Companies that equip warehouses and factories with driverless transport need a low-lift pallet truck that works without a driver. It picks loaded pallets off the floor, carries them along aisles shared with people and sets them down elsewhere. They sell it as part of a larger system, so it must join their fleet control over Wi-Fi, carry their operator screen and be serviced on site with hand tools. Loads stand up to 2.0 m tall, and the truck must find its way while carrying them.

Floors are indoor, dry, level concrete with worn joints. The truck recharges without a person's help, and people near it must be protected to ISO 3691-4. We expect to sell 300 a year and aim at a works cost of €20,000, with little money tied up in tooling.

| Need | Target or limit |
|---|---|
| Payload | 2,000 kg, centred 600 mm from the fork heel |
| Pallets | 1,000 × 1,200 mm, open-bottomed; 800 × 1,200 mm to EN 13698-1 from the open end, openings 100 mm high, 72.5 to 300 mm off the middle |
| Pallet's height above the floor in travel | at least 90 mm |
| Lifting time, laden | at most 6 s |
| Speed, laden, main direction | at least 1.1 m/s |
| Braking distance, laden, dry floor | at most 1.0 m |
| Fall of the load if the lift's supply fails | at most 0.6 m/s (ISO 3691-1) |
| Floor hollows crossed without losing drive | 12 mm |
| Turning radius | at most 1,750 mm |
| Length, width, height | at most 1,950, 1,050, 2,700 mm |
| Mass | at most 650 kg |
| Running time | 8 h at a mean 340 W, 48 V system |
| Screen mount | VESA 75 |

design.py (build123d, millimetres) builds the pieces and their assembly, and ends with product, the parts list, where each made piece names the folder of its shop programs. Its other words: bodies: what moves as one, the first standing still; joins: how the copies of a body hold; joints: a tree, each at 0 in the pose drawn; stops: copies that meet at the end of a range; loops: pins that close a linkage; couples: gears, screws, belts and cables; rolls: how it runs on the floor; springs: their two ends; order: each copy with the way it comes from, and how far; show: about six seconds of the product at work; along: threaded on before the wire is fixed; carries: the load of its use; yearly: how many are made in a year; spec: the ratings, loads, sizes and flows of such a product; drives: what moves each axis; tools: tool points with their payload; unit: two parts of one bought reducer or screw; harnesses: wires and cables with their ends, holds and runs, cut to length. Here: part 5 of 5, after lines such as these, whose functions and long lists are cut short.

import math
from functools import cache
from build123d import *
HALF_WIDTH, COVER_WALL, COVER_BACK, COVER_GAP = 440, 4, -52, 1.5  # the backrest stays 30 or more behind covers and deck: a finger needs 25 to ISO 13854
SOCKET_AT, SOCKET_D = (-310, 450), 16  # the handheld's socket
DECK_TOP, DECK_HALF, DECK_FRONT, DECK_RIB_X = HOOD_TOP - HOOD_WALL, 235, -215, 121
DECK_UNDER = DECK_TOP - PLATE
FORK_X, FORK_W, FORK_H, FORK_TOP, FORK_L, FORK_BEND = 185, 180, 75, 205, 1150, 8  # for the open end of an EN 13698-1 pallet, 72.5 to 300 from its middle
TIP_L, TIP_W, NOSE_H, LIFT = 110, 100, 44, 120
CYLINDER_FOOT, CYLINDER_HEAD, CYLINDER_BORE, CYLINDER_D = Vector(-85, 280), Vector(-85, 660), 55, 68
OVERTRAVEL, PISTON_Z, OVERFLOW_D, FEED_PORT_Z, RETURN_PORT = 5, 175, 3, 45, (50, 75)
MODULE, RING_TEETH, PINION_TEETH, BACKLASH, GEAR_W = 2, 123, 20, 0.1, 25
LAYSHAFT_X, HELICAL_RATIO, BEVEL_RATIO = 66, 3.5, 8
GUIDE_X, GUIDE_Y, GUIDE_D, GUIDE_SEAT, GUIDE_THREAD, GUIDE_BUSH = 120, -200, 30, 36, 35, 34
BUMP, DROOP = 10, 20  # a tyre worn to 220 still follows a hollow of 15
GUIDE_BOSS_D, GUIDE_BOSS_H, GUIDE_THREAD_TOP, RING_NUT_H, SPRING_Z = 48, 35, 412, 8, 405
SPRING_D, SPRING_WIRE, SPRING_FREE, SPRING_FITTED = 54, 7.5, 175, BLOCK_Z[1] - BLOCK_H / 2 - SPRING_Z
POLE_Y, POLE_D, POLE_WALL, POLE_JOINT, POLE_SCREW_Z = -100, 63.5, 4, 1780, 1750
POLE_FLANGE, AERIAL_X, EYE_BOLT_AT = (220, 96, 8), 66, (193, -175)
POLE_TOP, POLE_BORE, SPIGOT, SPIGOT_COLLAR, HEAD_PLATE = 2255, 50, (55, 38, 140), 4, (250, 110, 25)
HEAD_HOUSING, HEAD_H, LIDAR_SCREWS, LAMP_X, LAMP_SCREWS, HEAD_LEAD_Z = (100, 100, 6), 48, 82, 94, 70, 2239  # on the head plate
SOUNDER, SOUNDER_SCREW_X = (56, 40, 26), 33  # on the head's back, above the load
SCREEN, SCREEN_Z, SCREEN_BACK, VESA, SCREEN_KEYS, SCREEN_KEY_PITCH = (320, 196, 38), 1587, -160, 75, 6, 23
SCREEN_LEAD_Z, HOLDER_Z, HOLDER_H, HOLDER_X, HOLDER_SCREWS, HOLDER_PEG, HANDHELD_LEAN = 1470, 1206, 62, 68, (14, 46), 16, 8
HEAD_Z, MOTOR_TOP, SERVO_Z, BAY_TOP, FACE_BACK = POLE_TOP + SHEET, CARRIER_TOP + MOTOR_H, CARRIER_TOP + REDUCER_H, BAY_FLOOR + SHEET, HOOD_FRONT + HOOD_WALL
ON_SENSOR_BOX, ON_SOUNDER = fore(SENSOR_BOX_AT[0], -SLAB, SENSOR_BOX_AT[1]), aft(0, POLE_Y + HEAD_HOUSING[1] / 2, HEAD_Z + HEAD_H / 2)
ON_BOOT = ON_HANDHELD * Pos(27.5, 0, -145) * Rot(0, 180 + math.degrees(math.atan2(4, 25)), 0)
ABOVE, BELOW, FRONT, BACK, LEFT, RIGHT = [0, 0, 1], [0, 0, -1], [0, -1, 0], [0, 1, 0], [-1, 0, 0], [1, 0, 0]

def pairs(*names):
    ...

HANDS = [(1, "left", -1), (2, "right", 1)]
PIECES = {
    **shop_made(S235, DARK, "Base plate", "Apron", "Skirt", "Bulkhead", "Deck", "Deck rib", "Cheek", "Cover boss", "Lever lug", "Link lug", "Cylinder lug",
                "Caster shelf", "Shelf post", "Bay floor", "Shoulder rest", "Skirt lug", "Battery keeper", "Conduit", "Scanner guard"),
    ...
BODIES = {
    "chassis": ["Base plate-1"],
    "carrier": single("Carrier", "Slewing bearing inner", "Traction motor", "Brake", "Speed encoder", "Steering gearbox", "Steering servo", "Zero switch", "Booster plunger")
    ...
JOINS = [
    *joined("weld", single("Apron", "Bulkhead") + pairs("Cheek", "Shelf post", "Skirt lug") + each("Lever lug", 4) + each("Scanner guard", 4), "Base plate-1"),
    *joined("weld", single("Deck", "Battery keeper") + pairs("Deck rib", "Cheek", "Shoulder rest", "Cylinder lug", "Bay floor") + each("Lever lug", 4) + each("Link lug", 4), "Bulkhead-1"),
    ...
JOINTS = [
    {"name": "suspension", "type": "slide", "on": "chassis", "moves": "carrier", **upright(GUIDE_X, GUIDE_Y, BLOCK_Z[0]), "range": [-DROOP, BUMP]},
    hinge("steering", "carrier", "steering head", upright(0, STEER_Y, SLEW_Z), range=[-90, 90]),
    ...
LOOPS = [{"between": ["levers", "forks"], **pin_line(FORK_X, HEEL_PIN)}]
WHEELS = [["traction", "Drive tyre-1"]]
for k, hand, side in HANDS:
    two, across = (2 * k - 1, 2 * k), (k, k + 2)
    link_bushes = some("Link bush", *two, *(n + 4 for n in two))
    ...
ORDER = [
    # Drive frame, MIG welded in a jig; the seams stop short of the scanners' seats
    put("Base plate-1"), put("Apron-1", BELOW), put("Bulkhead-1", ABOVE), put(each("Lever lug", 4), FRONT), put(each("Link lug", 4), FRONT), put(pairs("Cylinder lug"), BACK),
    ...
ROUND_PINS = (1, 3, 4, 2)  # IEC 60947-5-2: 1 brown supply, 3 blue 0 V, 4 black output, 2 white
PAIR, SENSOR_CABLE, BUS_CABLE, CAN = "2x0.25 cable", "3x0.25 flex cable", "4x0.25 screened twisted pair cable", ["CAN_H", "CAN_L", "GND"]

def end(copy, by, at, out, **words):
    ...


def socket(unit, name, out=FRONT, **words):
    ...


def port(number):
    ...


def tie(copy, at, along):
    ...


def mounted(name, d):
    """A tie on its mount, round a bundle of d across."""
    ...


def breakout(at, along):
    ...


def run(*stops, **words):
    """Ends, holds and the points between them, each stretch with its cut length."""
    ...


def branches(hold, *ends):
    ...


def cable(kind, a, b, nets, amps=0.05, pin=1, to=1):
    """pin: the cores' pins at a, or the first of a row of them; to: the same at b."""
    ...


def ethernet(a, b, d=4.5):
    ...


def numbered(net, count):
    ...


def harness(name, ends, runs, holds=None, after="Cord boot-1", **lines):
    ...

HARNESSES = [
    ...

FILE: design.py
    harness("Pole loom",
            {**{name: end("Navigation lidar-1", by, (x, POLE_Y + HEAD_HOUSING[1] / 2, HEAD_Z + HEAD_H + 16), BACK, fitted_in_place=True) for name, by, x in (("lidar", "M12 5", -14), ("lidar_data", "M12 4", 14))},
             "screen": end("Touchscreen-1", "M12 8", (120, SCREEN_BACK - 20, SCREEN_Z - SCREEN[1] / 2), BELOW, fitted_in_place=True),
             **{f"lamp{k}": end(f"Arc lamp-{k}", "M8 4", (side * (LAMP_X - 14), POLE_Y + 28, HEAD_Z + 26), BACK, fitted_in_place=True, keyed="labelled") for k, _, side in HANDS},
             **{f"whip{k}": end(f"Aerial-{k}", "SMA", (side * AERIAL_X, POLE_Y, DECK_TOP), BELOW) for k, _, side in HANDS},
             "horn": end("Warning sounder-1", "M8 4", (ON_SOUNDER * Pos(SOUNDER[0] / 2 - 6, 0, SOUNDER[2])).position, BACK, fitted_in_place=True, keyed="labelled"),
             **{f"j{n}": port(n) for n in (5, 10, 11, 17)}, "pc_lidar": socket("Computer", "lidar"),
             **{f"net_{name}": socket("Router", name) for name in ("screen", "aerial1", "aerial2")}},
            [*branches("head", "lidar", "lidar_data", "lamp1", "lamp2", "horn"),
             run("head", [0, POLE_Y + POLE_D / 2, HEAD_LEAD_Z], [0, POLE_Y - 12, HEAD_LEAD_Z - 50], "waist", [0, POLE_Y, DECK_UNDER], [0, -140, 770], "deck", cover="braid"),
             run("waist", [POLE_D / 2, POLE_Y, SCREEN_LEAD_Z], [95, -150, 1405], "screen"),
             *[run("deck", [side * 45, -155, 785], f"whip{k}") for k, _, side in HANDS], *branches("deck", "pc_lidar", "net_screen", "net_aerial1", "net_aerial2", "j5", "j10", "j11", "j17")],
            {"head": tie("Head plate-1", (0, POLE_Y + 72, POLE_TOP - 6), BACK), "waist": breakout([-8, POLE_Y, SCREEN_LEAD_Z - 80], BELOW), **mounted("deck", 13)},
            cables=[cable(PAIR, "j5", "lidar", ["LIDAR", "GND"], 0.4, to=ROUND_PINS), ethernet("pc_lidar", "lidar_data"), ethernet("net_screen", "screen", 6),
                    cable(PAIR, "j17", "horn", ["HORN", "HORN_N"], 0.13, to=ROUND_PINS),
                    *[cable(PAIR, f"j{k + 9}", f"lamp{k}", [f"LAMP{k}", "LAMP_N"], 0.25, to=ROUND_PINS) for k in (1, 2)],
                    *[{"kind": "coax RG174", "d": 2.8, "from": f"net_aerial{k}", "to": f"whip{k}"} for k in (1, 2)]]),
    harness("Handheld cord",
            {"boot": end("Cord boot-1", "mould", (ON_BOOT * Pos(0, 0, 62)).position, ON_BOOT.z_axis.direction), "cord_plug": end("Handheld socket-1", "M12 4", (HALF_WIDTH + 3, *SOCKET_AT), RIGHT, exit=ABOVE)},
            [run("boot", [158, -100, 972], [249, -60, 855], [341, -60, 798], "coil_start"), run("coil_start", "coil_end", cover="conduit 16"), run("coil_end", [458, -385, 620], "cord_plug")],
            {"coil_start": breakout([450, -100, 735], [0.2, -1, -0.1]), "coil_end": breakout([458, -370, 705], [0, -0.8, -0.6])},
            after="Lifting eye-1", cables=[{**cable("4x0.5 cable", "cord_plug", "boot", numbered("PENDANT", 4), 0.2, ROUND_PINS), "d": 7}]),
]

product = {
    "name": "Autonomous pallet truck robot",
    "yearly": 300,
    "pieces": PIECES,
    "bodies": BODIES,
    "joins": JOINS,
    "joints": JOINTS,
    "loops": LOOPS,
    "stops": [{"joint": "suspension", "at": -DROOP, "between": ["Stop washer-3", "Guide block-2"]},
              {"joint": "suspension", "at": BUMP, "between": ["Stop washer-1", "Guide block-1"]},
              *[{"joint": "lift", "at": end, "between": ["Cylinder rod-1", "Cylinder barrel-1"]} for end in (-LIFT, OVERTRAVEL)]],
    "couples": [{"follows": "layshaft", "drive": "traction", "ratio": BEVEL_RATIO, "between": ["Traction layshaft-1", "Wheel hub-1"], "unit": True},
                {"follows": "traction rotor", "drive": "layshaft", "ratio": -HELICAL_RATIO, "between": ["Traction input-1", "Traction layshaft-1"], "unit": True},
                {"follows": "pinion", "drive": "steering", "ratio": -RING_TEETH / PINION_TEETH, "between": ["Pinion-1", "Ring gear-1"]},
                {"follows": "servo rotor", "drive": "pinion", "ratio": 35, "between": ["Steering sun-1", "Steering output-1"], "unit": True}],
    "springs": [{"copy": f"Suspension spring-{k}", "from": ["carrier", [side * GUIDE_X, GUIDE_Y, SPRING_Z]], "to": ["chassis", [side * GUIDE_X, GUIDE_Y, SPRING_Z + SPRING_FITTED]]}
                for k, _, side in HANDS],
    "rolls": {"along": FRONT, "wheels": WHEELS, "driven_by": "traction"},
    "drives": [{"joint": "traction", "by": ["Traction motor-1", "Traction rotor-1"], "rated": 125, "peak": 375, "speed": 643, "brake": True, "with": "steering"},
               {"joint": "steering", "by": ["Steering servo-1", "Servo rotor-1"], "rated": 240, "peak": 600, "speed": 84},
               {"joint": "lift", "by": ["Cylinder barrel-1", "Cylinder rod-1"], "rated": 26000, "peak": 28500, "speed": 25, "brake": True}],
    "tools": [{"on": f"Fork-{k}", "at": [side * FORK_X, 600, FORK_TOP], "payload_kg": 1000} for k, _, side in HANDS],
    "carries": [{"on": pairs("Fork"), "newtons": 19620}],
    "order": ORDER,
    "harnesses": HARNESSES,
    "show": [{"move": {"lift": -LIFT}, "seconds": 1.2}, {"move": {"traction": -360}, "seconds": 1.3}, {"move": {"lift": 0}, "seconds": 1.2}, {"light": True, "seconds": 0.3},
             {"move": {"traction": 0}, "seconds": 1.3}, {"move": {"steering": 90}, "seconds": 1}, {"move": {"steering": 0}, "seconds": 1}],
    "spec": {"grams": 580000, "size": [940, 1745, None], "volts": 48, "watts": 340, "run_hours": 8, "mates": [["Screen plate-1", "VESA 75"]],
             "flows": [{"of": "oil", "bar": 120, "in": [38, CYLINDER_FOOT.X, CYLINDER_FOOT.Y + FEED_PORT_Z], "out": [RETURN_PORT[0] - 4, CYLINDER_FOOT.X, CYLINDER_FOOT.Y + RETURN_PORT[1]],
                        "open": {"lift": OVERTRAVEL}, "shut": {"lift": 0}, "bore": OVERFLOW_D}]},
}
